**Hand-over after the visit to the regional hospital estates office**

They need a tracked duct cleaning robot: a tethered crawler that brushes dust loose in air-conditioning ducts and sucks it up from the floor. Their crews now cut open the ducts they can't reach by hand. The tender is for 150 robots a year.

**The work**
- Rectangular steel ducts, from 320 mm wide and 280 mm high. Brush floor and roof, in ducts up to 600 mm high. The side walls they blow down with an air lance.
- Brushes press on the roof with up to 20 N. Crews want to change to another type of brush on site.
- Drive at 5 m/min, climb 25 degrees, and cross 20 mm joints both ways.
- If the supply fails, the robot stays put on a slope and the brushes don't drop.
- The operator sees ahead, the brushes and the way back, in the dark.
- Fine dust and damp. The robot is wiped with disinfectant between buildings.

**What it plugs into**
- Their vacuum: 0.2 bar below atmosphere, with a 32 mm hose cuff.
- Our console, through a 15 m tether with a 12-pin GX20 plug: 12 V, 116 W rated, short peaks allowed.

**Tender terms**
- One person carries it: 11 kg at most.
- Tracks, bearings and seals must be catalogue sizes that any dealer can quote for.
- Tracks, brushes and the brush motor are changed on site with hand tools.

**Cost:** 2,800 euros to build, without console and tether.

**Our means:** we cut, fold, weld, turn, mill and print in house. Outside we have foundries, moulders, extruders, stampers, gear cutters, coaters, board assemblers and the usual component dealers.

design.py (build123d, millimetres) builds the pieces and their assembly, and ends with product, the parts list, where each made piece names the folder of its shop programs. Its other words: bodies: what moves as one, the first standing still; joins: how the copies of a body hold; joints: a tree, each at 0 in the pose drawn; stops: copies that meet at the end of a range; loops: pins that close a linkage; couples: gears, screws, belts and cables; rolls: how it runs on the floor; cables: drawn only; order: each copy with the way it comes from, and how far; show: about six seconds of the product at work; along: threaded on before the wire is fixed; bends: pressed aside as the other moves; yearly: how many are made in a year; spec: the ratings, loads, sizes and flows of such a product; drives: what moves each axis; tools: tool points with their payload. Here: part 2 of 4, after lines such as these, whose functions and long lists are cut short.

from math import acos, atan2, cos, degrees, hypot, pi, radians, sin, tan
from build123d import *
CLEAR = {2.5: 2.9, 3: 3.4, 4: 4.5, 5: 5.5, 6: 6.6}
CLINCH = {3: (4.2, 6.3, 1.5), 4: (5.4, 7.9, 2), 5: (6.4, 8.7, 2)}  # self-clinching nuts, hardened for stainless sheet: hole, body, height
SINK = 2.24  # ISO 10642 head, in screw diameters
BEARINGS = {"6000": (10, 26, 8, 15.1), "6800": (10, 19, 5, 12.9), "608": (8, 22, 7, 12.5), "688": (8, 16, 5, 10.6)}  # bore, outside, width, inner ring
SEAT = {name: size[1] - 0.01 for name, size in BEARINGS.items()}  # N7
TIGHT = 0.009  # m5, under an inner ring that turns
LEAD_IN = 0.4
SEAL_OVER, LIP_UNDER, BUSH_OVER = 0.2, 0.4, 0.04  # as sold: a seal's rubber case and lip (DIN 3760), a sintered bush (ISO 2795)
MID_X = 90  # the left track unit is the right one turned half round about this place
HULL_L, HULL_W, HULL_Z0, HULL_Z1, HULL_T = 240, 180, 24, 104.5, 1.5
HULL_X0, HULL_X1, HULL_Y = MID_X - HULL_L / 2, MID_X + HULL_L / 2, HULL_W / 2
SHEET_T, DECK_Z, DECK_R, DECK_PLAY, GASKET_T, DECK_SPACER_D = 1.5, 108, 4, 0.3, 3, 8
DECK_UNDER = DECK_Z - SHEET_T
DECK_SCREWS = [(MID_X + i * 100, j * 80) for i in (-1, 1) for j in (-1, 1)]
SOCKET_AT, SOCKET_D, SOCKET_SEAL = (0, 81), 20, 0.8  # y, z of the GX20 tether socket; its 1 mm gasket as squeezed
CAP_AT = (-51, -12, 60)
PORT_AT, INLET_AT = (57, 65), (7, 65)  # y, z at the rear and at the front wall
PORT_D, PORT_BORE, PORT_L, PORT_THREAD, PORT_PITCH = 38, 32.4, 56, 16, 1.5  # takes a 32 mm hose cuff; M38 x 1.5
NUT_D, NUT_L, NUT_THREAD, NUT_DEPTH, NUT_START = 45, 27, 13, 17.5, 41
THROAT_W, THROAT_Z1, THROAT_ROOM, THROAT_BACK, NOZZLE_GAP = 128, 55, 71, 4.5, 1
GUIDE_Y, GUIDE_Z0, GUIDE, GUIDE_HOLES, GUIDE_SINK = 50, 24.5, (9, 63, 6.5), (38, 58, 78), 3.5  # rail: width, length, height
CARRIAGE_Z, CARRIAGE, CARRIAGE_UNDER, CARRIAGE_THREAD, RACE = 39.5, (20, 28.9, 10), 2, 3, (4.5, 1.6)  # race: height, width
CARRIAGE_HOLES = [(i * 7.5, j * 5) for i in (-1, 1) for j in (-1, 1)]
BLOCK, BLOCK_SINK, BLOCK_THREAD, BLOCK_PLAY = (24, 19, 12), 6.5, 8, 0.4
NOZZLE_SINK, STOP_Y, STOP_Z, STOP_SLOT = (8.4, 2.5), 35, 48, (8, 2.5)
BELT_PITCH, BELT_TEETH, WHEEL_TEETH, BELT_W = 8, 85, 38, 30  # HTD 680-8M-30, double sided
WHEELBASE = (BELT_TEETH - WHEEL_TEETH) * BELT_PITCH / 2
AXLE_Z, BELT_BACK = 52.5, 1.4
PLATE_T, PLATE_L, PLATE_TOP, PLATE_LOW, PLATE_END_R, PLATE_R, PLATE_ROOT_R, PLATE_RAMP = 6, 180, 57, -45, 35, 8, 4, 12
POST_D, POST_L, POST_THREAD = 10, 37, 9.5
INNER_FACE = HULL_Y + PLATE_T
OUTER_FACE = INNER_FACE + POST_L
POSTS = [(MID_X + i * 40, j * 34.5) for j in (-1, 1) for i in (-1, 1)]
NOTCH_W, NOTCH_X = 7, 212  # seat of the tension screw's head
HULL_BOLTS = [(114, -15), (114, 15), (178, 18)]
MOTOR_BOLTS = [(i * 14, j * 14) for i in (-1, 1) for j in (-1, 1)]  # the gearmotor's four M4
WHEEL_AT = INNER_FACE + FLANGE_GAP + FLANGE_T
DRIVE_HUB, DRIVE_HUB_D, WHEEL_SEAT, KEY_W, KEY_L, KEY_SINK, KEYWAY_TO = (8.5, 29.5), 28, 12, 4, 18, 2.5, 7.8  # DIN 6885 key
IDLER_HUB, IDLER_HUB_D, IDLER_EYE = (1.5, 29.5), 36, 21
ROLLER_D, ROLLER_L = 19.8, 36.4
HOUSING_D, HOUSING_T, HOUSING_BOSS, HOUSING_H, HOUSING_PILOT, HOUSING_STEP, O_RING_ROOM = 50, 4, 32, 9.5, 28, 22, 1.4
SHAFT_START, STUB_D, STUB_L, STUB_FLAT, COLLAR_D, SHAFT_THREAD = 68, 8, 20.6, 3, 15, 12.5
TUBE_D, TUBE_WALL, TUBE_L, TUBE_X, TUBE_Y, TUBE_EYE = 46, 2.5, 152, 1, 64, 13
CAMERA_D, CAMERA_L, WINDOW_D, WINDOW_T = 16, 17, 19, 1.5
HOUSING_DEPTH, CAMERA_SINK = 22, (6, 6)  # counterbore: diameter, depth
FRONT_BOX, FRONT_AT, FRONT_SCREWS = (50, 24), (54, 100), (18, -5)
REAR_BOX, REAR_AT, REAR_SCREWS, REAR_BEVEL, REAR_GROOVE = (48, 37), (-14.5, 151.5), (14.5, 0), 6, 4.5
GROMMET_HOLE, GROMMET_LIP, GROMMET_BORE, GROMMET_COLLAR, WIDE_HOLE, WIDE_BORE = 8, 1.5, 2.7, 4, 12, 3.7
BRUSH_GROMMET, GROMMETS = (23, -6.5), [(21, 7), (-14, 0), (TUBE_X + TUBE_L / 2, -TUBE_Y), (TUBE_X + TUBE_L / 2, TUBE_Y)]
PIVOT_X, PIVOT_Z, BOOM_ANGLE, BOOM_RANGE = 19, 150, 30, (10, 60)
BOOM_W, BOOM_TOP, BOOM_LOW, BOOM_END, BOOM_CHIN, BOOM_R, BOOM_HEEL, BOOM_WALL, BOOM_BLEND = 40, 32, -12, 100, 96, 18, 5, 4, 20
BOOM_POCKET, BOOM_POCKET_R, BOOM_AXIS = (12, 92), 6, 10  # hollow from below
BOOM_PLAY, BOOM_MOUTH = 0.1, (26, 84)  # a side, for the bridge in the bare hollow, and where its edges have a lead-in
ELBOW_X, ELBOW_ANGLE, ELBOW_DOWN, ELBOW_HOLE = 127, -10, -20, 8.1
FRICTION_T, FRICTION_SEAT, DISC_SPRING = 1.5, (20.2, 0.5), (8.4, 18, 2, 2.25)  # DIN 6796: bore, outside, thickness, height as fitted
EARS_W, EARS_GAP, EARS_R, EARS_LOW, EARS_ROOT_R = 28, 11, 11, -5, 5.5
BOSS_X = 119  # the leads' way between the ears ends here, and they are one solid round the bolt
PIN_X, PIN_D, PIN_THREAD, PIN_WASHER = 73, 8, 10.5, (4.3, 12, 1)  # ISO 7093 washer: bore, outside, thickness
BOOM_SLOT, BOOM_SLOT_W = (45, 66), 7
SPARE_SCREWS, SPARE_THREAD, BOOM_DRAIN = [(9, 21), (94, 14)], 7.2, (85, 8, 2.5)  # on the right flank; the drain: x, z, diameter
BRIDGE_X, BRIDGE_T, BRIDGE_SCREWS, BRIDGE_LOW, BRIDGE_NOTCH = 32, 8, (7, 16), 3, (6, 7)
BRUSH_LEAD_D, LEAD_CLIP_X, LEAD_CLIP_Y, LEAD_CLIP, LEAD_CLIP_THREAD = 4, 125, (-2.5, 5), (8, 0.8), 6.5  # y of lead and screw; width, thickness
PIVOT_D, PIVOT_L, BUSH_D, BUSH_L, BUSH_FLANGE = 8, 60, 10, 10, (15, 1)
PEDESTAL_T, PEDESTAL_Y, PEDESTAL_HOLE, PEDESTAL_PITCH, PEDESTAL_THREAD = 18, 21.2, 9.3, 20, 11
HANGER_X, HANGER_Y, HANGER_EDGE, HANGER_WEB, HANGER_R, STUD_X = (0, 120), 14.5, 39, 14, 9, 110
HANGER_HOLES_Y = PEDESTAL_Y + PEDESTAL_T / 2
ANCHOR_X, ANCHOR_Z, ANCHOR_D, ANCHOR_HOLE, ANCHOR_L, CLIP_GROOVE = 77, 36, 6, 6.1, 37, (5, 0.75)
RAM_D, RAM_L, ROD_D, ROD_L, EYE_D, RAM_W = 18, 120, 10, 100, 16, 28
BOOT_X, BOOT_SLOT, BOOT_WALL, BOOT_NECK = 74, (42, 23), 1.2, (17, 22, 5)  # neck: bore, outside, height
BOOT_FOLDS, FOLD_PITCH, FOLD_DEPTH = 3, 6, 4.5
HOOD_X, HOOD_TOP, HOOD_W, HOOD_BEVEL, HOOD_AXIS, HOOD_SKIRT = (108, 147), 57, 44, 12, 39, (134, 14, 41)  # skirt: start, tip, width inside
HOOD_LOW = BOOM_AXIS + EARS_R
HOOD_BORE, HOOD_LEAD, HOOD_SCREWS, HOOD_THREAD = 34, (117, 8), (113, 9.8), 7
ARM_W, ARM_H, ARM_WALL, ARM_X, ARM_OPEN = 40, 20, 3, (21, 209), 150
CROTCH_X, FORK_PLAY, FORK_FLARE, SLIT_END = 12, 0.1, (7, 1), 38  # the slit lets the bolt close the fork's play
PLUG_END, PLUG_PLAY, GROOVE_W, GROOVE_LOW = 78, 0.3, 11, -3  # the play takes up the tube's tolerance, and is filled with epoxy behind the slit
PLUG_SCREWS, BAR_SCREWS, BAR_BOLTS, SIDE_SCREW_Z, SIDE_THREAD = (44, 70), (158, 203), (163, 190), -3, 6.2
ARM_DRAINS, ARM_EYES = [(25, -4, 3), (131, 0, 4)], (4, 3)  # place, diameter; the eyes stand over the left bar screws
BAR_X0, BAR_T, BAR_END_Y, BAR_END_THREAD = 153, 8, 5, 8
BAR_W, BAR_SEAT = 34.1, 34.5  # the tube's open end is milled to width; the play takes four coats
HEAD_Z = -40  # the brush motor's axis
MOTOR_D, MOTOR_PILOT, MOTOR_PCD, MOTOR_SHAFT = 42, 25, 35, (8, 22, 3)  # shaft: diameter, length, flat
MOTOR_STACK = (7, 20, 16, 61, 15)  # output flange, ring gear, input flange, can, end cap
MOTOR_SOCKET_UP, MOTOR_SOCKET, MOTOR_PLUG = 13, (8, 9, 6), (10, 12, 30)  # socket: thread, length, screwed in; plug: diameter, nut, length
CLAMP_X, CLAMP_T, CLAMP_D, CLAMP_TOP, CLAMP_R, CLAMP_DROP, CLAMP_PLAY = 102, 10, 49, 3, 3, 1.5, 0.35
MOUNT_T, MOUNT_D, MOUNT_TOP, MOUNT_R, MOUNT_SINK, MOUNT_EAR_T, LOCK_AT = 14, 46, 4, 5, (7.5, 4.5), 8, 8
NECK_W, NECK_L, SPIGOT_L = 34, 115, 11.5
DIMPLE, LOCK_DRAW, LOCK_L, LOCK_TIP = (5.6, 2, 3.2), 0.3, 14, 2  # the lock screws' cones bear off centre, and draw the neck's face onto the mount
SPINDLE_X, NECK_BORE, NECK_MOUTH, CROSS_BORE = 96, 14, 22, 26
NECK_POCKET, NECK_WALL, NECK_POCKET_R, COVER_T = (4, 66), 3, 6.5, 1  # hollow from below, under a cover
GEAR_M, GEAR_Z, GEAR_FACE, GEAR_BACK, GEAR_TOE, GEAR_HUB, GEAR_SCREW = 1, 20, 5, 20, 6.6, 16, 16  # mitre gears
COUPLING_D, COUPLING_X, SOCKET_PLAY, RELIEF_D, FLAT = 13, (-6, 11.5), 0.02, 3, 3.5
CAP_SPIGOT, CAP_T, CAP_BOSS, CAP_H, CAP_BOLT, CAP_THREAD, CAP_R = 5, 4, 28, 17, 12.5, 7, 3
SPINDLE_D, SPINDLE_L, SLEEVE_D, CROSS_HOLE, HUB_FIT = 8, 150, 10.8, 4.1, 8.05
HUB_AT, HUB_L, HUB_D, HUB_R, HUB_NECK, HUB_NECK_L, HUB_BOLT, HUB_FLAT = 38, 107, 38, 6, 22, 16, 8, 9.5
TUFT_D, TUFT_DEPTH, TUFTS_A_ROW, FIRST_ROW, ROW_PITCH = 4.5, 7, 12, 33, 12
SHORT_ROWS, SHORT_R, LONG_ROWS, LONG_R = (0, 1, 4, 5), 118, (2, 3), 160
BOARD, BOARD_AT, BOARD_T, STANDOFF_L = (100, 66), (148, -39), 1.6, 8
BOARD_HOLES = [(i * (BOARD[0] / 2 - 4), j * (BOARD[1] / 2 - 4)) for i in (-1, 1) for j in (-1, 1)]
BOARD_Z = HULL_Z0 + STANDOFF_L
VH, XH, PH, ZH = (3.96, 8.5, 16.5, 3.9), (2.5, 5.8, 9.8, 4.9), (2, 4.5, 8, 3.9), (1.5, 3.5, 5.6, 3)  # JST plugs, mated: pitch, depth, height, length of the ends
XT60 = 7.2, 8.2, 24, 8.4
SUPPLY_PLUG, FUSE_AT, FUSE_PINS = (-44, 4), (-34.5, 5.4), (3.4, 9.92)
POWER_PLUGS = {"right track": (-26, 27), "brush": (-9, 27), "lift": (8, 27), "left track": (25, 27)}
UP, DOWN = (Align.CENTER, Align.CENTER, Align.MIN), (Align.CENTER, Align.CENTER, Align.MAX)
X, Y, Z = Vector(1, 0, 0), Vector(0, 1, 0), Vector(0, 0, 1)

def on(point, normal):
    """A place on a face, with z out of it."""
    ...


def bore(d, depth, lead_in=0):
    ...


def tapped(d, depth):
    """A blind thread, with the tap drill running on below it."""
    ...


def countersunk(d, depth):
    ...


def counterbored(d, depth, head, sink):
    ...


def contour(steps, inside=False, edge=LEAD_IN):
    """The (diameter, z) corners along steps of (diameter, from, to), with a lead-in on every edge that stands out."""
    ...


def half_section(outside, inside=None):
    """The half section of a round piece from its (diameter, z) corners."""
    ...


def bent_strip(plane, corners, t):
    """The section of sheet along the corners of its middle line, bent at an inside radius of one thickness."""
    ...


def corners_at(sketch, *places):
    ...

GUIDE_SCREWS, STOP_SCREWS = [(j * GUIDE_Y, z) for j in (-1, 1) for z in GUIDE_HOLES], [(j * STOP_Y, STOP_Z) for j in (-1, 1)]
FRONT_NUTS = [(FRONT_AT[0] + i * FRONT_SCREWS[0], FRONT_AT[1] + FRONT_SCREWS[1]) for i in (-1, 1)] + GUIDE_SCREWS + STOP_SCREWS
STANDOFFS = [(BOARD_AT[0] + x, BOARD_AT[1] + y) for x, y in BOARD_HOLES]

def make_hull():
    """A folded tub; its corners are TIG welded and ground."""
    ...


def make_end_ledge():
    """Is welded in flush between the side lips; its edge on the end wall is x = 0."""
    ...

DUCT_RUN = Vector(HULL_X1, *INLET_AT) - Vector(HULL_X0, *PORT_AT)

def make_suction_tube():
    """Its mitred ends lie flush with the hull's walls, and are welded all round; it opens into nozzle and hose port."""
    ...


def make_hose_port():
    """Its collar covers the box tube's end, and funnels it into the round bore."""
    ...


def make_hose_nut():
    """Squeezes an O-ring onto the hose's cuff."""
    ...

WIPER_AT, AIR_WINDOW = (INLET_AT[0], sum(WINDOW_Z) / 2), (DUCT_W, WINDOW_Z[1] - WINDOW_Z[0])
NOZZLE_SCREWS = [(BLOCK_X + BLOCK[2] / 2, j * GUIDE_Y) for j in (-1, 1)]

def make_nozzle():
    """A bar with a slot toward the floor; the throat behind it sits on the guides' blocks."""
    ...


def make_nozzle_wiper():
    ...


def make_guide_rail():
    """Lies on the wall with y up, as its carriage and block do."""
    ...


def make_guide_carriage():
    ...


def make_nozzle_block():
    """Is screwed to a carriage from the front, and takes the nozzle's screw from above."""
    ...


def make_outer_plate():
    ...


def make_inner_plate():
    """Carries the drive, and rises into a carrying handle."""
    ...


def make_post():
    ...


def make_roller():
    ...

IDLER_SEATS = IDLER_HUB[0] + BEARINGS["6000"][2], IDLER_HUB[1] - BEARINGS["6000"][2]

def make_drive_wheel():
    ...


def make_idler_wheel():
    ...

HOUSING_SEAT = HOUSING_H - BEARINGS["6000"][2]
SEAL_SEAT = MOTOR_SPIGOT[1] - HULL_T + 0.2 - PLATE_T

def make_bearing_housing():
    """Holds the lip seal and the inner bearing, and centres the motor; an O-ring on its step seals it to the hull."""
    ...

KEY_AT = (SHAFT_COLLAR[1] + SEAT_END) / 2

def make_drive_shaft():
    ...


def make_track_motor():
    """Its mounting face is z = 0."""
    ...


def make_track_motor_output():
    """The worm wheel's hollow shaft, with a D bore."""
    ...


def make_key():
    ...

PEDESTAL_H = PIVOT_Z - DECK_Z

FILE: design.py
def make_pedestal():
    """Its inner face is z = 0."""
    with BuildPart() as pedestal:
        with BuildSketch():
            Circle(BOOM_R)
            with Locations((0, -PEDESTAL_H / 2)):
                Rectangle(2 * BOOM_R, PEDESTAL_H)
        extrude(amount=PEDESTAL_T)
        with Locations(on((0, 0, 0), -Z)):
            bore(PIVOT_D, PEDESTAL_HOLE, LEAD_IN)
        with Locations(*[on((i * PEDESTAL_PITCH / 2, -PEDESTAL_H, PEDESTAL_T / 2), -Y) for i in (-1, 1)]):
            tapped(5, PEDESTAL_THREAD)
    return pedestal.part


def hanger_web():
    """The web's outline below the bend, in x and z."""
    top = DECK_UNDER - 2 * SHEET_T
    with BuildSketch() as web:
        Polygon((HANGER_X[0], top), (HANGER_X[0], top - HANGER_WEB), (ANCHOR_X - 30, top - HANGER_WEB - 8), (ANCHOR_X - HANGER_R, ANCHOR_Z),
                (ANCHOR_X + HANGER_R, ANCHOR_Z),
                (ANCHOR_X + 11, top - HANGER_WEB - 4), (HANGER_X[1], top - HANGER_WEB), (HANGER_X[1], top), align=None)
        fillet(corners_at(web, (ANCHOR_X - 30, top - HANGER_WEB - 8), (ANCHOR_X + 11, top - HANGER_WEB - 4)), 10)
        with Locations((ANCHOR_X, ANCHOR_Z)):
            Circle(HANGER_R)
    return web.sketch


HANGER_HOLES = [(PIVOT_X - PEDESTAL_PITCH / 2, CLEAR[5]), (PIVOT_X + PEDESTAL_PITCH / 2, CLEAR[5]), (STUD_X, CLEAR[4])]


def make_left_hanger():
    """Stiffens the deck under the pedestal, and carries the actuator's pin."""
    y, z = HANGER_Y + SHEET_T / 2, DECK_UNDER - SHEET_T / 2
    with BuildPart() as hanger:
        extrude(bent_strip(Plane.YZ.offset(HANGER_X[0]), [(HANGER_EDGE, z), (y, z), (y, z - HANGER_WEB)], SHEET_T), HANGER_X[1] - HANGER_X[0], dir=X)
        extrude(Plane.XZ.offset(-HANGER_Y) * hanger_web(), SHEET_T, dir=Y)
        for x, d in HANGER_HOLES:
            with Locations((x, HANGER_HOLES_Y, DECK_UNDER)):
                bore(d, SHEET_T)
        with Locations(on((ANCHOR_X, HANGER_Y + SHEET_T, ANCHOR_Z), Y)):
            bore(ANCHOR_HOLE, SHEET_T)
    return hanger.part


def make_right_hanger():
    with BuildPart() as hanger:
        add(mirror(make_left_hanger(), Plane.XZ, mode=Mode.PRIVATE))
    return hanger.part


CLIP_AT = HANGER_Y + SHEET_T + 0.2
ANCHOR_PIN = contour([(ANCHOR_D - 0.04, -ANCHOR_L / 2, ANCHOR_L / 2)])
BOOM_INSIDE = BOOM_W - 2 * BOOM_WALL
BETWEEN_WALLS = BOOM_INSIDE - 2 * BOOM_PLAY
LIFT_PIN = contour([(PIN_D - 0.03, -BOOM_W / 2, BOOM_W / 2)], edge=0.3)


def make_anchor_pin():
    with BuildPart() as pin:
        revolve(half_section(ANCHOR_PIN), Axis.Z)
        with BuildSketch(Plane.XY.offset(CLIP_AT), Plane.XY.offset(-CLIP_AT - CLIP_GROOVE[1])):  # for DIN 6799 clips
            Circle(ANCHOR_D)
            Circle(CLIP_GROOVE[0] / 2, mode=Mode.SUBTRACT)
        extrude(amount=CLIP_GROOVE[1], mode=Mode.SUBTRACT)
    return pin.part


def make_lift_pin():
    with BuildPart() as pin:
        revolve(half_section(LIFT_PIN), Axis.Z)
        with Locations((0, 0, LIFT_PIN[-1][1]), on((0, 0, LIFT_PIN[0][1]), -Z)):
            tapped(4, PIN_THREAD)
    return pin.part


def make_actuator():
    """Rear eye at the origin, ram along z, motor beside it."""
    with BuildPart() as case:
        with BuildSketch(Plane.XZ):
            Circle(6)
            with Locations((0, 4)):
                Rectangle(12, 8)
        extrude(amount=RAM_W / 2, both=True)
        with BuildSketch(Plane.XY.offset(7)):
            with Locations((-13, 0)):
                SlotCenterToCenter(26, RAM_W)
        extrude(amount=14)
        with Locations((0, 0, 21)):
            Cylinder(RAM_D / 2, RAM_L - 21, align=UP)
        with Locations((-26, 0, 21)):
            Cylinder(RAM_W / 2 - 0.2, 32, align=UP)
        with Locations((0, 0, RAM_L)):
            bore(ROD_D + 0.08, ROD_L - 12)
        with Locations(on((0, RAM_W / 2, 0), Y)):
            bore(ANCHOR_D, RAM_W, LEAD_IN)
    return case.part


def make_actuator_rod():
    with BuildPart() as rod:
        Cylinder(ROD_D / 2, ROD_L, align=DOWN)
        Cylinder(EYE_D / 2, ROD_D + 2, rotation=(90, 0, 0))
        with Locations(on((0, ROD_D / 2 + 1, 0), Y)):
            bore(PIN_D, ROD_D + 2, LEAD_IN)
    return rod.part


def make_boot():
    """A bellows that snaps into the deck's slot, whose top face is z = 0; a tie draws its neck tight on the ram, and is part of it here."""
    (length, width), (neck_bore, neck, neck_h), steps = BOOT_SLOT, BOOT_NECK, 2 * BOOT_FOLDS
    with BuildPart() as boot:
        for z, more in ((-2 * SHEET_T, 4), (-SHEET_T, 0), (0, 4)):
            with BuildSketch(Plane.XY.offset(z)):
                SlotOverall(length + more, width + more)
                SlotOverall(length - 2 * BOOT_WALL, width - 2 * BOOT_WALL, mode=Mode.SUBTRACT)
            extrude(amount=SHEET_T)
        for wall, mode in ((0, Mode.ADD), (BOOT_WALL, Mode.SUBTRACT)):
            for k in range(steps + 1):
                share, more = k / steps, 2 * (FOLD_DEPTH * (k % 2) - wall)
                with BuildSketch(Plane.XY.offset(SHEET_T + k * FOLD_PITCH / 2)):
                    with Locations(((ANCHOR_X - BOOT_X) * share, 0)):
                        SlotOverall(length + (neck - 0.5 - length) * share + more, width + (neck - 1.5 - width) * share + more)
            loft(ruled=True, mode=mode)
        with BuildSketch(Plane.XY.offset(SHEET_T + BOOT_FOLDS * FOLD_PITCH)):
            with Locations((ANCHOR_X - BOOT_X, 0)):
                Circle(neck / 2)
                Circle(neck_bore / 2, mode=Mode.SUBTRACT)
        extrude(amount=neck_h)
    return boot.part


# The knuckle's crotch meets the ears' nose when the forearm is straight, and their toe at its lowest setting
EARS_NOSE = CROTCH_X - 0.5
EARS_TOE = ELBOW_X + (EARS_NOSE - (EARS_LOW - BOOM_AXIS) * sin(radians(ELBOW_DOWN))) / cos(radians(ELBOW_DOWN))
NOSE_TOUCH = atan2(EARS_R, EARS_NOSE) - acos(EARS_R / hypot(EARS_R, EARS_NOSE))


def boom_side():
    with BuildSketch() as side:
        with Locations((0, 0), (BOOM_HEEL, BOOM_TOP - BOOM_R)):
            Circle(BOOM_R)
        heel = hypot(BOOM_HEEL, BOOM_TOP - BOOM_R)
        out = (-(BOOM_TOP - BOOM_R) * BOOM_R / heel, BOOM_HEEL * BOOM_R / heel)
        Polygon(out, (0, BOOM_LOW), (BOOM_CHIN, BOOM_LOW), (BOOM_END, BOOM_TOP), (BOOM_HEEL, BOOM_TOP), (BOOM_HEEL + out[0], BOOM_TOP - BOOM_R + out[1]), align=None)
        fillet(corners_at(side, (BOOM_R * 0.75, BOOM_LOW)), BOOM_BLEND)
    return side.sketch


def ears_side():
    toe = Vector(EARS_TOE - ELBOW_X, EARS_LOW - BOOM_AXIS)
    touch = atan2(toe.Y, toe.X) + acos(EARS_R / toe.length)
    with BuildSketch() as side:
        add(boom_side())
        with Locations((ELBOW_X, BOOM_AXIS)):
            Circle(EARS_R)
        Polygon((BOOM_POCKET[1], EARS_LOW), (EARS_TOE, EARS_LOW), *[(ELBOW_X + EARS_R * cos(a), BOOM_AXIS + EARS_R * sin(a)) for a in (touch, NOSE_TOUCH)],
                (ELBOW_X + EARS_NOSE, HOOD_LOW), (BOOM_POCKET[1], HOOD_LOW), align=None)
        fillet(corners_at(side, (BOOM_CHIN, EARS_LOW), (BOOM_END, HOOD_LOW)), EARS_ROOT_R)
    return side.sketch


def make_boom():
    with BuildPart() as boom:
        extrude(Plane.XZ * boom_side(), BOOM_W / 2, both=True)
        extrude(Plane.XZ * ears_side(), EARS_W / 2, both=True)
        with BuildSketch(Plane.XY.offset(BOOM_TOP - BOOM_WALL)):
            with Locations((sum(BOOM_POCKET) / 2, 0)):
                RectangleRounded(BOOM_POCKET[1] - BOOM_POCKET[0], BOOM_INSIDE, BOOM_POCKET_R)
            with Locations(((PIN_X + BOSS_X) / 2, 0)):
                SlotOverall(BOSS_X - PIN_X, EARS_GAP)
        extrude(amount=-2 * BOOM_TOP, mode=Mode.SUBTRACT)
        with BuildSketch(Plane.XY.offset(BOOM_LOW)):
            with Locations((sum(BOOM_MOUTH) / 2, 0)):
                RectangleRounded(BOOM_MOUTH[1] - BOOM_MOUTH[0], BOOM_INSIDE + 2, 2)
        extrude(amount=1, taper=45, mode=Mode.SUBTRACT)
        with BuildSketch(Plane.XZ):
            with Locations((sum(BOOM_SLOT) / 2, BOOM_AXIS)):
                SlotOverall(BOOM_SLOT[1] - BOOM_SLOT[0], BOOM_SLOT_W)
        extrude(amount=BOOM_W / 2, both=True, mode=Mode.SUBTRACT)
        for j in (-1, 1):
            with Locations(on((0, j * BOOM_W / 2, 0), j * Y)):
                bore(BUSH_D, BOOM_W / 2, LEAD_IN)
            with Locations(on((PIN_X, j * BOOM_W / 2, BOOM_AXIS), j * Y)):
                bore(PIN_D, BOOM_WALL, LEAD_IN)
            with Locations(on((ELBOW_X, j * EARS_W / 2, BOOM_AXIS), j * Y)):
                bore(*FRICTION_SEAT)
                with Locations((0, 0, -FRICTION_SEAT[1])):
                    bore(ELBOW_HOLE, EARS_W / 2, LEAD_IN)
            with Locations(*[on((BRIDGE_X, j * BOOM_W / 2, z), j * Y) for z in BRIDGE_SCREWS]):
                countersunk(3, BOOM_WALL)
            with Locations(on((HOOD_SCREWS[0], j * HOOD_SCREWS[1], EARS_LOW), -Z)):
                bore(CLEAR[3], HOOD_LOW - EARS_LOW)
        with Locations(*[on((x, -BOOM_W / 2, z), -Y) for x, z in SPARE_SCREWS]):
            tapped(4, SPARE_THREAD)  # spare threads, plugged by their screws
        with Locations(on((BOOM_DRAIN[0], -BOOM_W / 2, BOOM_DRAIN[1]), -Y)):
            bore(BOOM_DRAIN[2], BOOM_WALL)
        with Locations(on((LEAD_CLIP_X, LEAD_CLIP_Y[1], EARS_LOW), -Z)):
            tapped(3, LEAD_CLIP_THREAD)
    return boom.part


BRIDGE_TOP = BOOM_TOP - BOOM_WALL - 0.2


def make_cable_bridge():
    """Guides the leads of brush motor and camera under the boom's roof; x is across the boom and y up."""
    with BuildPart() as bridge:
        with BuildSketch() as face:
            with Locations((0, (BRIDGE_TOP + BRIDGE_LOW) / 2)):
                Rectangle(BETWEEN_WALLS, BRIDGE_TOP - BRIDGE_LOW)
            chamfer(face.vertices().group_by(Axis.Y)[-1], 1)
            with Locations(*[(y, BRIDGE_TOP) for _, y in (BRUSH_GROMMET, GROMMETS[0])]):
                SlotOverall(2 * BRIDGE_NOTCH[1], BRIDGE_NOTCH[0], rotation=90, mode=Mode.SUBTRACT)
        extrude(amount=BRIDGE_T / 2, both=True)
        with Locations(*[on((i * BETWEEN_WALLS / 2, z, 0), i * X) for i in (-1, 1) for z in BRIDGE_SCREWS]):
            tapped(3, HOOD_THREAD)
    return bridge.part


# ---------------------------------------------------------------- forearm

ARM_INSIDE, ARM_ROOM = ARM_W - 2 * ARM_WALL, ARM_H - 2 * ARM_WALL
PLUG_W, PLUG_H = ARM_INSIDE - 2 * PLUG_PLAY, ARM_ROOM - 2 * PLUG_PLAY
FORK_W, FORK_R = EARS_W + 2 * (FRICTION_T - FRICTION_SEAT[1] + FORK_PLAY), 2.5


def fork():
    """The room between the cheeks, from above; it widens at their tips."""
    start, flare = FORK_FLARE
    side = [(CROTCH_X, FORK_W / 2), (-start, FORK_W / 2), (start - ARM_H, FORK_W / 2 + 2 * flare), (-ARM_H, FORK_W / 2 + 2 * flare)]
    with BuildSketch() as room:
        Polygon(*side, *[(x, -y) for x, y in side[::-1]], align=None)
        fillet(room.vertices().group_by(Axis.X)[-1], FORK_R)
    return room.sketch


def make_knuckle():
    """A fork over the boom's ears, with a plug that goes into the forearm."""
    with BuildPart() as knuckle:
        with BuildSketch(Plane.XZ):
            Circle(ARM_H / 2)
            with Locations((ARM_X[0] / 2, 0)):
                Rectangle(ARM_X[0], ARM_H)
        extrude(amount=ARM_W / 2, both=True)
        with Locations(((ARM_X[0] + PLUG_END) / 2, 0, 0)):
            Box(PLUG_END - ARM_X[0], PLUG_W, PLUG_H)
        chamfer(knuckle.edges().filter_by(Axis.Z).group_by(Axis.X)[-1], 1)
        with BuildSketch():
            add(fork())
            SlotOverall(2 * SLIT_END, GROOVE_W)
        extrude(amount=ARM_H, both=True, mode=Mode.SUBTRACT)
        with Locations(*[on((0, j * ARM_W / 2, 0), j * Y) for j in (-1, 1)]):
            bore(ELBOW_HOLE, ARM_W / 2, LEAD_IN)
        with Locations((PLUG_END / 2, 0, GROOVE_LOW)):  # lightening groove
            Box(PLUG_END, GROOVE_W, ARM_H, align=UP, mode=Mode.SUBTRACT)
        with Locations(*[on((x, j * PLUG_W / 2, SIDE_SCREW_Z), j * Y) for x in PLUG_SCREWS for j in (-1, 1)]):
            tapped(4, SIDE_THREAD)
    return knuckle.part


CLAMP_SCREW_X = CLAMP_X + CLAMP_T / 2
OPEN_R = 3.5
ARM_HOLES = [*((x, j, SIDE_SCREW_Z, CLEAR[4]) for j in (-1, 1) for x in (*PLUG_SCREWS, CLAMP_SCREW_X, *BAR_SCREWS)),
             *((x, j, z, d) for j in (-1, 1) for x, z, d in ARM_DRAINS), *((x, 1, *ARM_EYES) for x in BAR_SCREWS)]


def make_forearm():
    with BuildPart() as arm:
        with BuildSketch(Plane.YZ.offset(ARM_X[0])):
            RectangleRounded(ARM_W, ARM_H, 0.5)
            Rectangle(ARM_INSIDE, ARM_ROOM, mode=Mode.SUBTRACT)
        extrude(amount=ARM_X[1] - ARM_X[0])
        with BuildSketch(Plane.XY.offset(-ARM_ROOM / 2)):
            with Locations((ARM_X[1], 0)):
                RectangleRounded(2 * (ARM_X[1] - ARM_OPEN), BAR_SEAT, OPEN_R)
        extrude(amount=ARM_H, mode=Mode.SUBTRACT)
        for x, j, z, d in ARM_HOLES:
            with Locations(on((x, j * ARM_W / 2, z), j * Y)):
                bore(d, ARM_WALL)
        with Locations(*[on((x, 0, -ARM_H / 2), -Z) for x in BAR_BOLTS]):
            bore(CLEAR[4], ARM_WALL)
    return arm.part


def make_head_bar():
    """Lies in the forearm's open end, and carries the motor mount."""
    with BuildPart() as bar:
        with Locations(((BAR_X0 + ARM_X[1]) / 2, 0, -ARM_ROOM / 2)):
            Box(ARM_X[1] - BAR_X0, BAR_W, BAR_T, align=UP)
        chamfer(bar.edges().filter_by(Axis.Z).group_by(Axis.X)[0], 1.5)
        with Locations(*[(x, 0, BAR_T - ARM_ROOM / 2) for x in BAR_BOLTS]):
            bore(CLEAR[4], BAR_T)
        with Locations(*[on((x, j * BAR_W / 2, SIDE_SCREW_Z), j * Y) for x in BAR_SCREWS for j in (-1, 1)]):
            tapped(4, SIDE_THREAD)
        with Locations(*[on((ARM_X[1], j * BAR_END_Y, SIDE_SCREW_Z), X) for j in (-1, 1)]):
            tapped(4, BAR_END_THREAD)
    return bar.part


# The motor's fittings are built about its axis, z forward and x down.
MOTOR_SCREWS = [(i * MOTOR_PCD / 2 * cos(pi / 4), j * MOTOR_PCD / 2 * sin(pi / 4)) for i in (-1, 1) for j in (-1, 1)]
CLAMP_BORE = MOTOR_D + 0.2
MOUNT_SCREWS = [(HEAD_Z - SIDE_SCREW_Z, j * BAR_END_Y) for j in (-1, 1)]


def make_motor_mount():
    with BuildPart() as mount:
        with BuildSketch() as face:
            Circle(MOUNT_D / 2)
            with Locations(((HEAD_Z - MOUNT_TOP) / 2, 0)):
                Rectangle(MOUNT_TOP - HEAD_Z, MOUNT_D)
            fillet(face.vertices().group_by(Axis.X)[0], MOUNT_R)
        extrude(amount=MOUNT_T)
        with Locations((0, 0, MOUNT_T)):
            bore(MOTOR_PILOT, MOUNT_T, LEAD_IN)
        with Locations((-MOUNT_D / 2, 0, MOUNT_EAR_T)):
            Box(-HEAD_Z, MOUNT_D, MOUNT_T, align=(Align.MAX, Align.CENTER, Align.MIN), mode=Mode.SUBTRACT)
        with Locations(*[(*at, MOUNT_T) for at in MOTOR_SCREWS], *[(*at, MOUNT_EAR_T) for at in MOUNT_SCREWS]):
            counterbored(4, MOUNT_T, *MOUNT_SINK)
        with Locations(*[on((0, j * MOUNT_D / 2, LOCK_AT), j * Y) for j in (-1, 1)]):
            bore(5, MOUNT_D / 2)
    return mount.part


def make_motor_clamp():
    """Steadies the motor's tail; its lugs straddle the forearm."""
    seat = HEAD_Z + ARM_H / 2
    with BuildPart() as clamp:
        with BuildSketch() as face:
            with Locations((CLAMP_DROP, 0)):
                Circle(CLAMP_D / 2)
            with Locations(((HEAD_Z - CLAMP_TOP + CLAMP_DROP) / 2, 0)):
                Rectangle(CLAMP_TOP - HEAD_Z + CLAMP_DROP, CLAMP_D)
            fillet(face.vertices().group_by(Axis.X)[0], 2)
            with Locations((seat - ARM_H / 2, 0)):
                RectangleRounded(ARM_H + 2 * CLAMP_R, ARM_W + 2 * CLAMP_PLAY, CLAMP_R, mode=Mode.SUBTRACT)
        extrude(amount=CLAMP_T)
        with Locations((0, 0, CLAMP_T)):
            bore(CLAMP_BORE, CLAMP_T, LEAD_IN)
        with Locations(*[on((HEAD_Z - SIDE_SCREW_Z, j * CLAMP_D / 2, CLAMP_T / 2), j * Y) for j in (-1, 1)]):
            bore(CLEAR[4], (CLAMP_D - ARM_W) / 2)
        with Locations(on((CLAMP_D / 2 + CLAMP_DROP, 0, CLAMP_T / 2), X)):
            bore(4, CLAMP_D / 2)
    return clamp.part


MOTOR_AT = [-sum(MOTOR_STACK[:k]) for k in range(len(MOTOR_STACK) + 1)]


def make_brush_gearbox():
    """The planetary gear's two flanges, and the tie inside its ring gear."""
    with BuildPart() as gearbox:
        revolve(half_section(contour([(MOTOR_D, MOTOR_AT[3], MOTOR_AT[2]), (MOTOR_D - 6, MOTOR_AT[2], MOTOR_AT[1]), (MOTOR_D, MOTOR_AT[1], 0),
                                      (MOTOR_PILOT - 0.04, 0, 2)])), Axis.Z)
        with Locations((0, 0, 2)):
            bore(MOTOR_SHAFT[0] + 0.06, 22)
        with Locations(*MOTOR_SCREWS):
            bore(4, MOTOR_STACK[0])
    return gearbox.part


def make_ring_gear():
    with BuildPart() as ring:
        revolve(half_section(contour([(MOTOR_D, MOTOR_AT[2], MOTOR_AT[1])]), [(MOTOR_D - 6, MOTOR_AT[2]), (MOTOR_D - 6, MOTOR_AT[1])]), Axis.Z)
    return ring.part


def make_brush_motor():
    with BuildPart() as motor:
        revolve(half_section(contour([(MOTOR_D, MOTOR_AT[4], MOTOR_AT[3])])), Axis.Z)
    return motor.part


SOCKET_TIP = -MOTOR_SOCKET_UP, 0, MOTOR_AT[5] - MOTOR_SOCKET[1]


def make_motor_end_cap():
    with BuildPart() as cap:
        revolve(half_section(contour([(14, MOTOR_AT[5] - 2, MOTOR_AT[5]), (MOTOR_D - 2, MOTOR_AT[5], MOTOR_AT[4])], edge=1)), Axis.Z)
        with Locations(SOCKET_TIP):
            Cylinder(MOTOR_SOCKET[0] / 2, MOTOR_SOCKET[1], align=UP)
    return cap.part


def make_brush_motor_shaft():
    d, length, flat = MOTOR_SHAFT
    with BuildPart() as shaft:
        revolve(half_section(contour([(d - 0.02, -19.9, length)])), Axis.Z)
        with Locations((flat + 1, 0, 5)):
            Box(2, d, length, align=UP, mode=Mode.SUBTRACT)
    return shaft.part


# ---------------------------------------------------------------- twin-brush head

PINION_X = SPINDLE_X - GEAR_BACK
FRONT_SEAT = PINION_X - BEARINGS["688"][2]
PINION_SCREW = SPINDLE_X - GEAR_SCREW  # a key reaches the set screw through the hole that takes the grease
SPIGOT_D = MOTOR_PILOT - 0.04
DIMPLE_X = LOCK_AT - MOUNT_T + LOCK_DRAW
CAP_BOLTS = [(i * CAP_BOLT, j * CAP_BOLT) for i in (-1, 1) for j in (-1, 1)]


def make_neck():
    with BuildPart() as neck:
        with BuildSketch(Plane.YZ):
            Rectangle(NECK_W, NECK_W)
        extrude(amount=NECK_L)
        with Locations(on((0, 0, 0), -X)):
            Cylinder(SPIGOT_D / 2, SPIGOT_L, align=UP)
        chamfer(neck.edges().group_by(Axis.X)[0], LEAD_IN)
        with Locations(on((-SPIGOT_L, 0, 0), -X)):
            bore(NECK_BORE, SPIGOT_L + FRONT_SEAT, LEAD_IN)
        with BuildSketch(Plane.XY.offset(-NECK_W / 2)):
            with Locations((sum(NECK_POCKET) / 2, 0)):
                RectangleRounded(NECK_POCKET[1] - NECK_POCKET[0], NECK_W - 2 * NECK_WALL, NECK_POCKET_R)
        extrude(amount=NECK_W - NECK_WALL, mode=Mode.SUBTRACT)
        with Locations(on((NECK_L, 0, 0), X)):
            bore(NECK_MOUTH, NECK_L - PINION_X, LEAD_IN)
            bore(SEAT["688"], NECK_L - FRONT_SEAT)
        for j in (-1, 1):
            with Locations(on((SPINDLE_X, j * NECK_W / 2, 0), j * Y)):
                bore(CROSS_BORE, NECK_W / 2, LEAD_IN)
                with Locations(*CAP_BOLTS):
                    tapped(3, CAP_THREAD)
            with Locations(on((DIMPLE_X, j * SPIGOT_D / 2, 0), j * Y)):
                bore(DIMPLE[1], DIMPLE[2], (DIMPLE[0] - DIMPLE[1]) / 2)
        with Locations(on((PINION_SCREW, 0, -NECK_W / 2), -Z)):
            bore(5, NECK_W / 2)
    return neck.part


def make_neck_cover():
    with BuildPart() as cover:
        with BuildSketch():
            RectangleRounded(NECK_POCKET[1] - NECK_POCKET[0] + 2 * NECK_WALL, NECK_W - 0.5, 2)
        extrude(amount=COVER_T)
    return cover.part


NECK_SHAFT_END = SPINDLE_X - GEAR_TOE - 0.4
COUPLING_DEPTH = MOTOR_SHAFT[1] - MOUNT_T + 0.8 - COUPLING_X[0]
NECK_SHAFT = contour([(COUPLING_D, *COUPLING_X), (10, COUPLING_X[1], FRONT_SEAT), (8 + TIGHT, FRONT_SEAT, PINION_X), (7.99, PINION_X, NECK_SHAFT_END)], edge=0.3)
FLAT_L = 7
D_RADIUS, D_FLAT = MOTOR_SHAFT[0] / 2 + SOCKET_PLAY, MOTOR_SHAFT[2] + SOCKET_PLAY
RELIEF_X, RELIEF_L = D_FLAT - RELIEF_D / 2, 5.4  # the cutter runs on past both ends of the flat


def make_neck_shaft():
    """Its D socket slides onto the motor's shaft and is driven by the flat; its gear end runs in a ball bearing."""
    with BuildPart() as shaft:
        revolve(half_section(NECK_SHAFT), Axis.Z)
        with BuildSketch(Plane.XY.offset(COUPLING_X[0])):
            Circle(D_RADIUS)
            with Locations((D_FLAT + 1, 0)):
                Rectangle(2, 2 * D_RADIUS, mode=Mode.SUBTRACT)
            with Locations((RELIEF_X, 0)):
                SlotCenterToCenter(RELIEF_L, RELIEF_D, rotation=90)
        extrude(amount=COUPLING_DEPTH, mode=Mode.SUBTRACT)
        with Locations(on((0, 0, COUPLING_X[0]), -Z)):
            bore(2 * D_FLAT, 1.5, 1.5)
        with Locations((FLAT + 1, 0, PINION_SCREW)):
            Box(2, 8, FLAT_L, mode=Mode.SUBTRACT)
    return shaft.part


JOURNAL = GEAR_BACK + BEARINGS["608"][2] + 1
SPINDLE = contour([(SPINDLE_D - 0.02, -SPINDLE_L / 2, -JOURNAL), (SPINDLE_D + TIGHT, -JOURNAL, JOURNAL), (SPINDLE_D - 0.02, JOURNAL, SPINDLE_L / 2)], edge=0.6)
SLEEVE = contour([(SLEEVE_D, -GEAR_TOE, GEAR_BACK - 0.1)], edge=0.2), contour([(SPINDLE_D + 0.1, -GEAR_TOE, GEAR_BACK - 0.1)], True, 0.3)
CROSS_BOLT = HUB_AT + HUB_BOLT


def make_spindle():
    """Hardened and ground: the brushes overhang it far, and the seals run on it."""
    with BuildPart() as spindle:
        revolve(half_section(SPINDLE), Axis.Z)
        with Locations((FLAT + 1, 0, -GEAR_SCREW)):
            Box(2, SPINDLE_D, FLAT_L, mode=Mode.SUBTRACT)
        with Locations(*[on((SPINDLE_D / 2, 0, k * CROSS_BOLT), X) for k in (-1, 1)]):
            bore(CROSS_HOLE, SPINDLE_D)
    return spindle.part


def make_spindle_sleeve():
    with BuildPart() as sleeve:
        revolve(half_section(*SLEEVE), Axis.Z)
    return sleeve.part


CAP_SEAT = GEAR_BACK + BEARINGS["608"][2] - NECK_W / 2
CAP_SEAL = 16, 5
CAP_FIT = BEARINGS["608"][1] + 0.02  # the caps slide over their bearings, with a retaining compound that comes apart
CAP_BORE = contour([(CAP_FIT, -CAP_SPIGOT, CAP_SEAT), (14, CAP_SEAT, CAP_H - CAP_SEAL[1]), (CAP_SEAL[0], CAP_H - CAP_SEAL[1], CAP_H)], True)
CAP_OUTSIDE = contour([(CROSS_BORE - 0.04, -CAP_SPIGOT, 0), (CAP_BOSS + 1, 0, CAP_T), (CAP_BOSS, CAP_T, CAP_H)])


def make_spindle_cap():
    with BuildPart() as cap:
        revolve(half_section(CAP_OUTSIDE, CAP_BORE), Axis.Z)
        with BuildSketch():
            RectangleRounded(NECK_W, NECK_W, CAP_R)
            Circle(CAP_BOSS / 2, mode=Mode.SUBTRACT)
        extrude(amount=CAP_T)
        with Locations(*[(*at, CAP_T) for at in CAP_BOLTS]):
            bore(CLEAR[3], CAP_T)
    return cap.part


def gear_tooth(share):
    """A tooth's section on the back cone, shrunk toward the apex to that share."""
    r = GEAR_M * GEAR_Z / 2
    virtual, pressure = r / cos(pi / 4), radians(20)
    base, involute = virtual * cos(pressure), lambda a: tan(a) - a
    half = lambda at: (pi * GEAR_M / 4 - 0.06) / virtual + involute(pressure) - involute(acos(min(base / at, 1)))
    flank = [(at * cos(half(at)) - virtual, at * sin(half(at))) for at in (virtual + k * GEAR_M for k in (-1.6, -0.8, -0.4, 0, 0.5, 1))]
    with BuildSketch(Plane((r * share, 0, -r * share), x_dir=(1, 0, 1), z_dir=(-1, 0, 1))) as tooth:
        Polygon(*[(u * share, -v * share) for u, v in flank], *[(u * share, v * share) for u, v in flank[::-1]], align=None)
    return tooth.sketch

def make_mitre_gear():
    """The cones' apex is the origin; the set screw is on +x."""
    r, root = GEAR_M * GEAR_Z / 2, 1.25 * GEAR_M * cos(pi / 4)
    toe = 1 - GEAR_FACE * cos(pi / 4) / r
    tooth = loft([gear_tooth(1), gear_tooth(toe)], ruled=True)
    with BuildPart() as gear:
        revolve(half_section([(10.5, -GEAR_BACK), (10.5, 0.5 - GEAR_BACK), (GEAR_HUB, 0.5 - GEAR_BACK), (GEAR_HUB, -r - 2), (2 * (r - root), -r - root),
                              (2 * (r - root) * toe, (-r - root) * toe), (11, -GEAR_TOE)],
                             [(8, -GEAR_BACK), (8, -GEAR_TOE)]), Axis.Z)
        with PolarLocations(0, GEAR_Z):
            add(tooth)
        with Locations(on((GEAR_HUB / 2, 0, -GEAR_SCREW), X)):
            bore(4, GEAR_HUB / 2)
    return gear.part


HUB_BORE = SPINDLE_L / 2 - HUB_AT + 2
TUFT_HOLES = [(FIRST_ROW + row * ROW_PITCH, (k + row % 2 / 2) * 360 / TUFTS_A_ROW) for row in SHORT_ROWS + LONG_ROWS for k in range(TUFTS_A_ROW)]
TUFT_PLACES = [Rot(0, 0, angle) * Pos(HUB_D / 2, 0, z) * Rot(0, 90, 0) for z, angle in TUFT_HOLES]
HUB = contour([(HUB_NECK, 0, HUB_NECK_L), (HUB_D, HUB_NECK_L, HUB_L)])[:-2] + [(HUB_D, HUB_L)]


def make_brush_hub():
    with BuildPart() as hub:
        revolve(half_section(HUB), Axis.Z)
        fillet(hub.edges().group_by(Axis.Z)[-1], HUB_R)
        with Locations(on((0, 0, 0), -Z)):
            bore(HUB_FIT, HUB_BORE, LEAD_IN)
        with Locations(*[(i * (HUB_FLAT + 1), 0, 0) for i in (-1, 1)]):  # flats under the cross bolt's head and nut
            Box(2, HUB_NECK, HUB_NECK_L - 1, align=UP, mode=Mode.SUBTRACT)
        with Locations(on((HUB_FLAT, 0, HUB_BOLT), X)):
            bore(CROSS_HOLE, HUB_NECK)
        with Locations(*TUFT_PLACES):
            bore(TUFT_D, TUFT_DEPTH)
    return hub.part


def tuft(tip_r, spread):
    """A bundle of nylon bristles that fans out from its hole in the hub."""
    length, strands = tip_r - HUB_D / 2, 4
    with BuildPart() as bundle:
        Cylinder(TUFT_D / 2 + 0.04, TUFT_DEPTH, align=DOWN)
        for turn, wide, short in ((90, 1, 0), (30, 0.7, 5), (150, 0.7, 9)):
            half, points = spread * wide, [(-1.6, -1), (1.6, -1)]
            for k in range(strands):
                x = half * (1 - 2 * k / (strands - 1))
                points += [(x + 1.7, length - short - 3 * (k % 2)), (x - 1.7, length - short - 3 * (k % 2)), ((x - half / (strands - 1)) * 0.5, length * 0.5)]
            with BuildSketch(Plane.XZ.rotated((0, 0, turn))):
                Polygon(*points[:-1], align=None)
            extrude(amount=1.1, both=True)
    return bundle.part


def make_short_tuft():
    return tuft(SHORT_R, 14)


def make_long_tuft():
    return tuft(LONG_R, 10)


# ---------------------------------------------------------------- board and standard parts


def make_controller_board():
    with BuildPart() as board:
        with BuildSketch():
            RectangleRounded(*BOARD, 2)
            with Locations(*BOARD_HOLES):
                Circle(1.6, mode=Mode.SUBTRACT)
            with Locations(*[(x + i * VH[0] / 2, y) for x, y in POWER_PLUGS.values() for i in (-1, 1)]):  # pins of the power headers
                Circle(0.85, mode=Mode.SUBTRACT)
            with Locations(SUPPLY_PLUG):
                with GridLocations(0, XT60[0], 1, 2):
                    Circle(2.25, mode=Mode.SUBTRACT)
            with Locations(FUSE_AT):
                with GridLocations(*FUSE_PINS, 2, 2):
                    Circle(0.89, mode=Mode.SUBTRACT)
        extrude(amount=BOARD_T)
    return board.part


def make_plug(kind, poles):
    """A keyed plug in its header."""
    pitch, depth, height, ends = kind
    with BuildPart() as plug:
        Box((poles - 1) * pitch + ends, depth, height * 0.6, align=UP)
        Box((poles - 1) * pitch + ends - 0.4, depth - 0.6, height, align=UP)
    return plug.part


def make_motor_plug():
    """Is moulded onto the lead; the mouth of its coupling nut is z = 0."""
    d, nut, length = MOTOR_PLUG
    with BuildPart() as plug:
        revolve(half_section(contour([(d - 1.5, -length, -nut), (d, -nut, 0)])), Axis.Z)
        bore(MOTOR_SOCKET[0], MOTOR_SOCKET[2])
    return plug.part


def make_lead_clip():
    """A P-clip: its screw hole is the origin, and the lead runs along x."""
    (width, t), reach = LEAD_CLIP, LEAD_CLIP_Y[1] - LEAD_CLIP_Y[0]
    with BuildPart() as clip:
        with BuildSketch(Plane.YZ):
            with Locations((reach, BRUSH_LEAD_D / 2 + t)):
                Circle(BRUSH_LEAD_D / 2 + t)
            with Locations((reach, 0)):
                Rectangle(reach + width / 2, 2 * t, align=(Align.MAX, Align.MIN))
            with Locations((reach, BRUSH_LEAD_D / 2 + t)):
                Circle(BRUSH_LEAD_D / 2, mode=Mode.SUBTRACT)
        extrude(amount=width / 2, both=True)
        with Locations((0, 0, 2 * t)):
            bore(CLEAR[3], 2 * t)
    return clip.part


def make_tether_socket():
    """The back of its flange is z = 0."""
    with BuildPart() as socket:
        revolve(half_section(contour([(15, -16, -9), (SOCKET_D, -9, 0), (SOCKET_D + 3, 0, 2), (SOCKET_D - 1, 2, 13)])), Axis.Z)
        with Locations((0, 0, 13)):
            bore(15, 10)
        with Locations((0, 0, 3)):
            for radius, count in ((5.4, 9), (2, 3)):
                with PolarLocations(radius, count):
                    Cylinder(0.6, 7, align=UP)
    return socket.part


def make_dust_cap():
    with BuildPart() as cap:
        revolve(half_section(contour([(15, -34, -13), (12, -13, -10), (14, -10, 0)], edge=1)), Axis.Z)
        with Locations(on((0, 0, -34), -Z)):  # plugs into the socket, over its pins
            bore(12.4, 10)
    return cap.part


def make_ring(inside, outside, height):
    with BuildPart() as ring:
        Cylinder(outside / 2, height, align=UP)
        Cylinder(inside / 2, height, align=UP, mode=Mode.SUBTRACT)
    return ring.part


def make_bearing_rings(name):
    d, outside, width, ring = BEARINGS[name]
    with BuildPart() as inner:
        revolve(half_section([(ring, 0), (ring, width)], contour([(d, 0, width)], True, 0.3)), Axis.Z)
    with BuildPart() as outer:
        revolve(half_section(contour([(outside, 0, width)], edge=0.3), [(ring + 0.1, 0), (ring + 0.1, width)]), Axis.Z)
    return inner.part, outer.part


def make_lip_seal(d, outside, width):
    with BuildPart() as seal:
        revolve(half_section(contour([(outside + SEAL_OVER, 0, width)]), [(d + 1.5, 0), (d - LIP_UNDER, width / 2), (d + 3, width)]), Axis.Z)
    return seal.part


def make_end_cover():
    with BuildPart() as cover:
        revolve(half_section(contour([(NECK_MOUTH + SEAL_OVER, -4, 0)])), Axis.Z)
    return cover.part


def make_o_ring(inside, cord):
    with BuildPart() as ring:
        Torus((inside + cord) / 2, cord / 2)
    return ring.part


def make_bush():
    with BuildPart() as bush:
        revolve(half_section(contour([(BUSH_D + BUSH_OVER, BUSH_FLANGE[1] - BUSH_L, 0), (BUSH_FLANGE[0], 0, BUSH_FLANGE[1])], edge=0.2),
                             contour([(PIVOT_D + 0.05, BUSH_FLANGE[1] - BUSH_L, BUSH_FLANGE[1])], True, 0.3)), Axis.Z)
    return bush.part


def make_pivot_pin():
    with BuildPart() as pin:
        revolve(half_section(contour([(PIVOT_D, 0, PIVOT_L)], edge=0.8)), Axis.Z)
    return pin.part


def make_grommet(hole=GROMMET_HOLE, inside=GROMMET_BORE):
    rim, back = hole + 2 * GROMMET_LIP, -SHEET_T - GROMMET_LIP
    with BuildPart() as grommet:
        revolve(half_section(contour([(rim, back, -SHEET_T), (hole, -SHEET_T, 0), (rim, 0, GROMMET_COLLAR)]), contour([(inside, back, GROMMET_COLLAR)], True)), Axis.Z)
    return grommet.part


def make_disc_spring():
    inside, outside, t, height = DISC_SPRING
    with BuildPart() as spring:
        revolve(half_section([(outside, 0), (outside, t)], [(inside, height - t), (inside, height)]), Axis.Z)
    return spring.part


def make_screw(standard, d, length, point=None):
    """Socket screws: ISO 4762 cap, ISO 7380 button, ISO 10642 countersunk, ISO 4026 set screw; a cone point ends in that diameter."""
    tip = [(point, -length), (d, (d - point) / 2 - length)] if point else [(0.77 * d, -length), (d, 0.12 * d - length)]
    cap, button = {2.5: (4.5, 4.7), 3: (5.5, 5.7), 4: (7, 7.6), 5: (8.5, 9.5), 6: (10, 10.5), 8: (13, 14)}[d]
    head, key = {"ISO4762": ([(d, 0), (cap, 0), (cap, 0.9 * d), (0.9 * cap, d)], 0.8),
                 "ISO7380": ([(d, 0), (button, 0), (button, 0.08 * d), (0.85 * button, 0.3 * d), (0.5 * button, 0.55 * d)], 0.62),
                 "ISO10642": ([(d, -0.62 * d), (SINK * d, 0)], 0.62), "ISO4026": ([(d, 0)], 0.5)}[standard]
    with BuildPart() as screw:
        revolve(half_section(tip + head), Axis.Z)
        with BuildSketch(Plane.XY.offset(head[-1][1])):
            RegularPolygon(key * d / 2, 6, major_radius=False)
        extrude(amount=-0.4 * d, mode=Mode.SUBTRACT)
    return screw.part


def make_nut(d, flats, height, collar=0):
    with BuildPart() as nut:
        with BuildSketch():
            RegularPolygon(flats / 2, 6, major_radius=False)
        extrude(amount=height)
        Cylinder(flats / 2 - 0.3, height + collar, align=UP)
        Cylinder(d / 2, height + collar, align=UP, mode=Mode.SUBTRACT)
    return nut.part


def make_clinch_nut(d):
    hole, body, height = CLINCH[d]
    with BuildPart() as nut:
        revolve(half_section([(hole, -0.9), (hole, 0), (body, 0), (body, height)], [(d, -0.9), (d, height)]), Axis.Z)
    return nut.part


def make_stud():
    with BuildPart() as stud:
        Cylinder(2, 10, align=UP)
    return stud.part


def make_e_clip():
    with BuildPart() as clip:
        with BuildSketch():
            Circle(5.5)
            Circle(CLIP_GROOVE[0] / 2, mode=Mode.SUBTRACT)
            with Locations((5, 0)):
                Rectangle(10, 4.1, mode=Mode.SUBTRACT)
        extrude(amount=0.7)
    return clip.part


# ---------------------------------------------------------------- places

UNITS = [Location(), Pos(2 * MID_X, 0, 0) * Rot(0, 0, 180)]  # right and left
FLIP = Rot(180, 0, 0)
BOOM = Pos(PIVOT_X, 0, PIVOT_Z) * Rot(0, -BOOM_ANGLE, 0)
ARM = BOOM * Pos(ELBOW_X, 0, BOOM_AXIS) * Rot(0, -ELBOW_ANGLE, 0)
NECK = ARM * Pos(ARM_X[1] + MOUNT_T, 0, HEAD_Z)
FORWARD = Rot(0, 90, 0)  # z forward, x down
MOTOR = ARM * Pos(ARM_X[1], 0, HEAD_Z) * FORWARD
SPIN = NECK * Pos(SPINDLE_X, 0, 0) * Rot(-90, 0, 0)  # z to the left
GEAR_PHASE = Rot(0, 0, 180 / GEAR_Z)
HUBS = [SPIN * GEAR_PHASE * FLIP * Pos(0, 0, HUB_AT), SPIN * GEAR_PHASE * Pos(0, 0, HUB_AT)]
CAPS = [SPIN * FLIP * Pos(0, 0, NECK_W / 2), SPIN * Pos(0, 0, NECK_W / 2)]
GEARS = [NECK * Pos(SPINDLE_X, 0, 0) * FORWARD, SPIN * GEAR_PHASE]
EYE = (BOOM * Pos(PIN_X, 0, BOOM_AXIS)).position
ANCHOR = Vector(ANCHOR_X, 0, ANCHOR_Z)
RAM = Plane(ANCHOR, Y.cross(EYE - ANCHOR), EYE - ANCHOR).location
DUCT = Plane((HULL_X0, *PORT_AT), DUCT_RUN, X.cross(DUCT_RUN)).location
HOSE = on((HULL_X0, *PORT_AT), -X)
SOCKET = on((HULL_X0, *SOCKET_AT), -X)
FRONT = Plane((HULL_X1, *FRONT_AT), Y, X).location
REAR = Plane((REAR_AT[0], 0, REAR_AT[1]), -Y, -X).location
CAMERAS = [FRONT * Pos(0, 0, HOUSING_DEPTH - WINDOW_T), REAR * Pos(0, 0, HOUSING_DEPTH - WINDOW_T), BOOM * on((HOOD_X[1] - WINDOW_T, 0, HOOD_AXIS), X)]
TUBES = [Pos(TUBE_X, j * TUBE_Y, DECK_Z + TUBE_D / 2) * FORWARD for j in (-1, 1)]
LAMPS = [place for tube in TUBES for place in (tube * FLIP, tube * Pos(0, 0, TUBE_L))]
GUIDES = [Plane((HULL_X1, j * GUIDE_Y, CARRIAGE_Z), Y, X).location for j in (-1, 1)]
PCB = Pos(*BOARD_AT, BOARD_Z)
PLUG_ROW = PCB * Pos(0, 0, BOARD_T)


def sides(out, places=((0, 0),)):
    """Places on both track units, so far out from the middle plane, with z pointing outward."""
    return [unit * Pos(x, -out, AXLE_Z + h) * Rot(90, 0, 0) for unit in UNITS for x, h in places]


def flanks(frame, half, places):
    """Places on the right, then on the left flank of a link, with z pointing outward."""
    return [frame * Pos(x, j * half, z) * Rot(-90 * j, 0, 0) for j in (-1, 1) for x, z in places]


def each(piece, places, then=Location()):
    return [place * then * piece for place in places]


IDLER = [(WHEELBASE, 0)]
WHEELS = sides(WHEEL_AT) + [place * Rot(0, 0, 180 / WHEEL_TEETH) for place in sides(WHEEL_AT, IDLER)]  # driving, then idling
PLUG_MOUTH = MOTOR * Pos(SOCKET_TIP) * Pos(0, 0, MOTOR_SOCKET[2])
CLIP_FOOT = BOOM * Pos(LEAD_CLIP_X, LEAD_CLIP_Y[1], EARS_LOW) * FLIP
BEARING_6000 = sides(INNER_FACE + HOUSING_SEAT) + sides(WHEEL_AT + IDLER_HUB[0], IDLER) + sides(WHEEL_AT + IDLER_SEATS[1], IDLER)
BEARING_6800 = sides(OUTER_FACE)
BEARING_608 = [cap * Pos(0, 0, GEAR_BACK - NECK_W / 2) for cap in CAPS]
BEARING_688 = NECK * Pos(FRONT_SEAT, 0, 0) * FORWARD
TENSION = sides(HULL_Y + PLATE_T / 2, [(NOTCH_X, 0)]) + sides(OUTER_FACE + PLATE_T / 2, [(NOTCH_X, 0)])
SHORT_TUFTS = len(SHORT_ROWS) * TUFTS_A_ROW
ELBOW = [(0, 0)]
CLAMP_BOLT = flanks(ARM, CLAMP_D / 2, [(CLAMP_SCREW_X, SIDE_SCREW_Z)])
CAMERA_SCREWS = [frame * Pos(i * x, y, HOUSING_DEPTH - CAMERA_SINK[1]) for frame, (x, y) in ((FRONT, FRONT_SCREWS), (REAR, REAR_SCREWS)) for i in (-1, 1)]
LOCKNUTS = [*(Pos(STUD_X, j * HANGER_HOLES_Y, DECK_UNDER - SHEET_T) * FLIP for j in (-1, 1)), *(ARM * Pos(x, 0, -ARM_H / 2) * FLIP for x in BAR_BOLTS),
            *(hub * on((-HUB_FLAT, 0, HUB_BOLT), -X) for hub in HUBS), CLAMP_BOLT[1]]
SET_SCREWS = [MOTOR * Pos(MOTOR_D / 2 + 5, 0, CLAMP_SCREW_X - ARM_X[1]), *(gear * Pos(FLAT + 5, 0, -GEAR_SCREW) for gear in GEARS)]
LOCK_HEAD = (SPIGOT_D - DIMPLE[0] + LOCK_TIP) / 2 + LOCK_DRAW + LOCK_L
CHEEK_OUT = ARM_W / 2 + DISC_SPRING[3]

if __name__ == "__main__":
    ring_6000, ring_6800, ring_608, ring_688 = map(make_bearing_rings, BEARINGS)
    assembly = Compound(children=[
        Location() * make_hull(),  # Hull-1
        *each(make_end_ledge(), UNITS, Pos(HULL_X0 + HULL_T, 0, HULL_Z1)),  # End ledge
        DUCT * make_suction_tube(),  # Suction tube-1
        HOSE * make_hose_port(),  # Hose port-1
        HOSE * Pos(0, 0, NUT_START) * make_hose_nut(),  # Hose nut-1
        HOSE * Pos(0, 0, (PORT_L + NUT_START + NUT_DEPTH) / 2) * make_o_ring(32, 3),  # Cuff ring-1
        SOCKET * make_ring(SOCKET_D + 0.1, SOCKET_D + 4, 1),  # Socket gasket-1
        SOCKET * Pos(0, 0, SOCKET_SEAL) * make_tether_socket(),  # Tether socket-1
        SOCKET * Pos(0, 0, -HULL_T) * FLIP * make_nut(SOCKET_D, 23, 3),  # Socket nut-1
        Pos(CAP_AT) * make_dust_cap(),  # Dust cap-1
        *each(make_clinch_nut(5), sides(HULL_Y - HULL_T, HULL_BOLTS), FLIP),  # Side clinch nut
        *each(make_clinch_nut(4), [Pos(*at, HULL_Z1 - HULL_T) for at in DECK_SCREWS], FLIP),  # Deck clinch nut
        *each(make_clinch_nut(3), [on((HULL_X1 - HULL_T, *at), -X) for at in FRONT_NUTS]),  # Small clinch nut
        *each(make_ring(3, CLINCH[3][0], STANDOFF_L), [Pos(*at, HULL_Z0) for at in STANDOFFS]),  # Standoff
        # nozzle
        *each(make_guide_rail(), GUIDES),  # Guide rail
        *each(make_guide_carriage(), GUIDES),  # Guide carriage
        *each(make_screw("ISO4762", 3, 8), [on((HULL_X1 + GUIDE[2] - GUIDE_SINK, *at), X) for at in GUIDE_SCREWS]),  # Rail screw
        *each(make_screw("ISO4762", 3, 6), [on((HULL_X1, *at), X) for at in STOP_SCREWS]),  # Stop screw
        *each(make_nozzle_block(), GUIDES, Pos(0, 0, CARRIAGE[2])),  # Nozzle block
        *each(make_screw("ISO4762", 3, 8), [guide * Pos(*at, CARRIAGE[2] + BLOCK[2] - BLOCK_SINK) for guide in GUIDES for at in CARRIAGE_HOLES]),  # Block screw
        Location() * make_nozzle(),  # Nozzle-1
        Plane((HULL_X1, *WIPER_AT), Y, X).location * make_nozzle_wiper(),  # Nozzle wiper-1
        *each(make_screw("ISO7380", 4, 10), [Pos(*at, THROAT_Z1 - NOZZLE_SINK[1]) for at in NOZZLE_SCREWS]),  # Nozzle screw
        # track units
        *each(make_inner_plate(), sides(HULL_Y)),  # Inner plate
        *each(make_outer_plate(), sides(OUTER_FACE)),  # Outer plate
        *each(make_post(), sides(INNER_FACE, POSTS)),  # Post
        *each(make_screw("ISO10642", 4, 14), [place * FLIP for place in sides(HULL_Y, POSTS)] + sides(OUTER_FACE + PLATE_T, POSTS)),  # Post screw
        *each(make_screw("ISO7380", 5, 10), sides(INNER_FACE, HULL_BOLTS)),  # Plate screw
        *each(make_roller(), sides(INNER_FACE + (POST_L - ROLLER_L) / 2, POSTS[:2])),  # Roller
        *each(make_track_motor(), sides(HULL_Y - HULL_T)),  # Track motor
        *each(make_track_motor_output(), sides(HULL_Y - HULL_T)),  # Track motor output
        *each(make_bearing_housing(), sides(INNER_FACE)),  # Bearing housing
        *each(make_o_ring(HOUSING_STEP, 2), sides(HULL_Y + O_RING_ROOM / 2)),  # Housing ring
        *each(make_lip_seal(10, 19, 5), sides(INNER_FACE + SEAL_SEAT)),  # Shaft seal
        *each(make_screw("ISO4762", 4, 20), sides(INNER_FACE + HOUSING_T, MOTOR_BOLTS)),  # Housing screw
        *each(make_drive_shaft(), sides(SHAFT_START)),  # Drive shaft
        *each(make_key(), sides(SHAFT_START + KEY_AT, [(WHEEL_SEAT / 2 - KEY_SINK, 0)])),  # Key
        *each(make_drive_wheel(), WHEELS[:2]),  # Drive wheel
        *each(make_idler_wheel(), WHEELS[2:]),  # Idler wheel
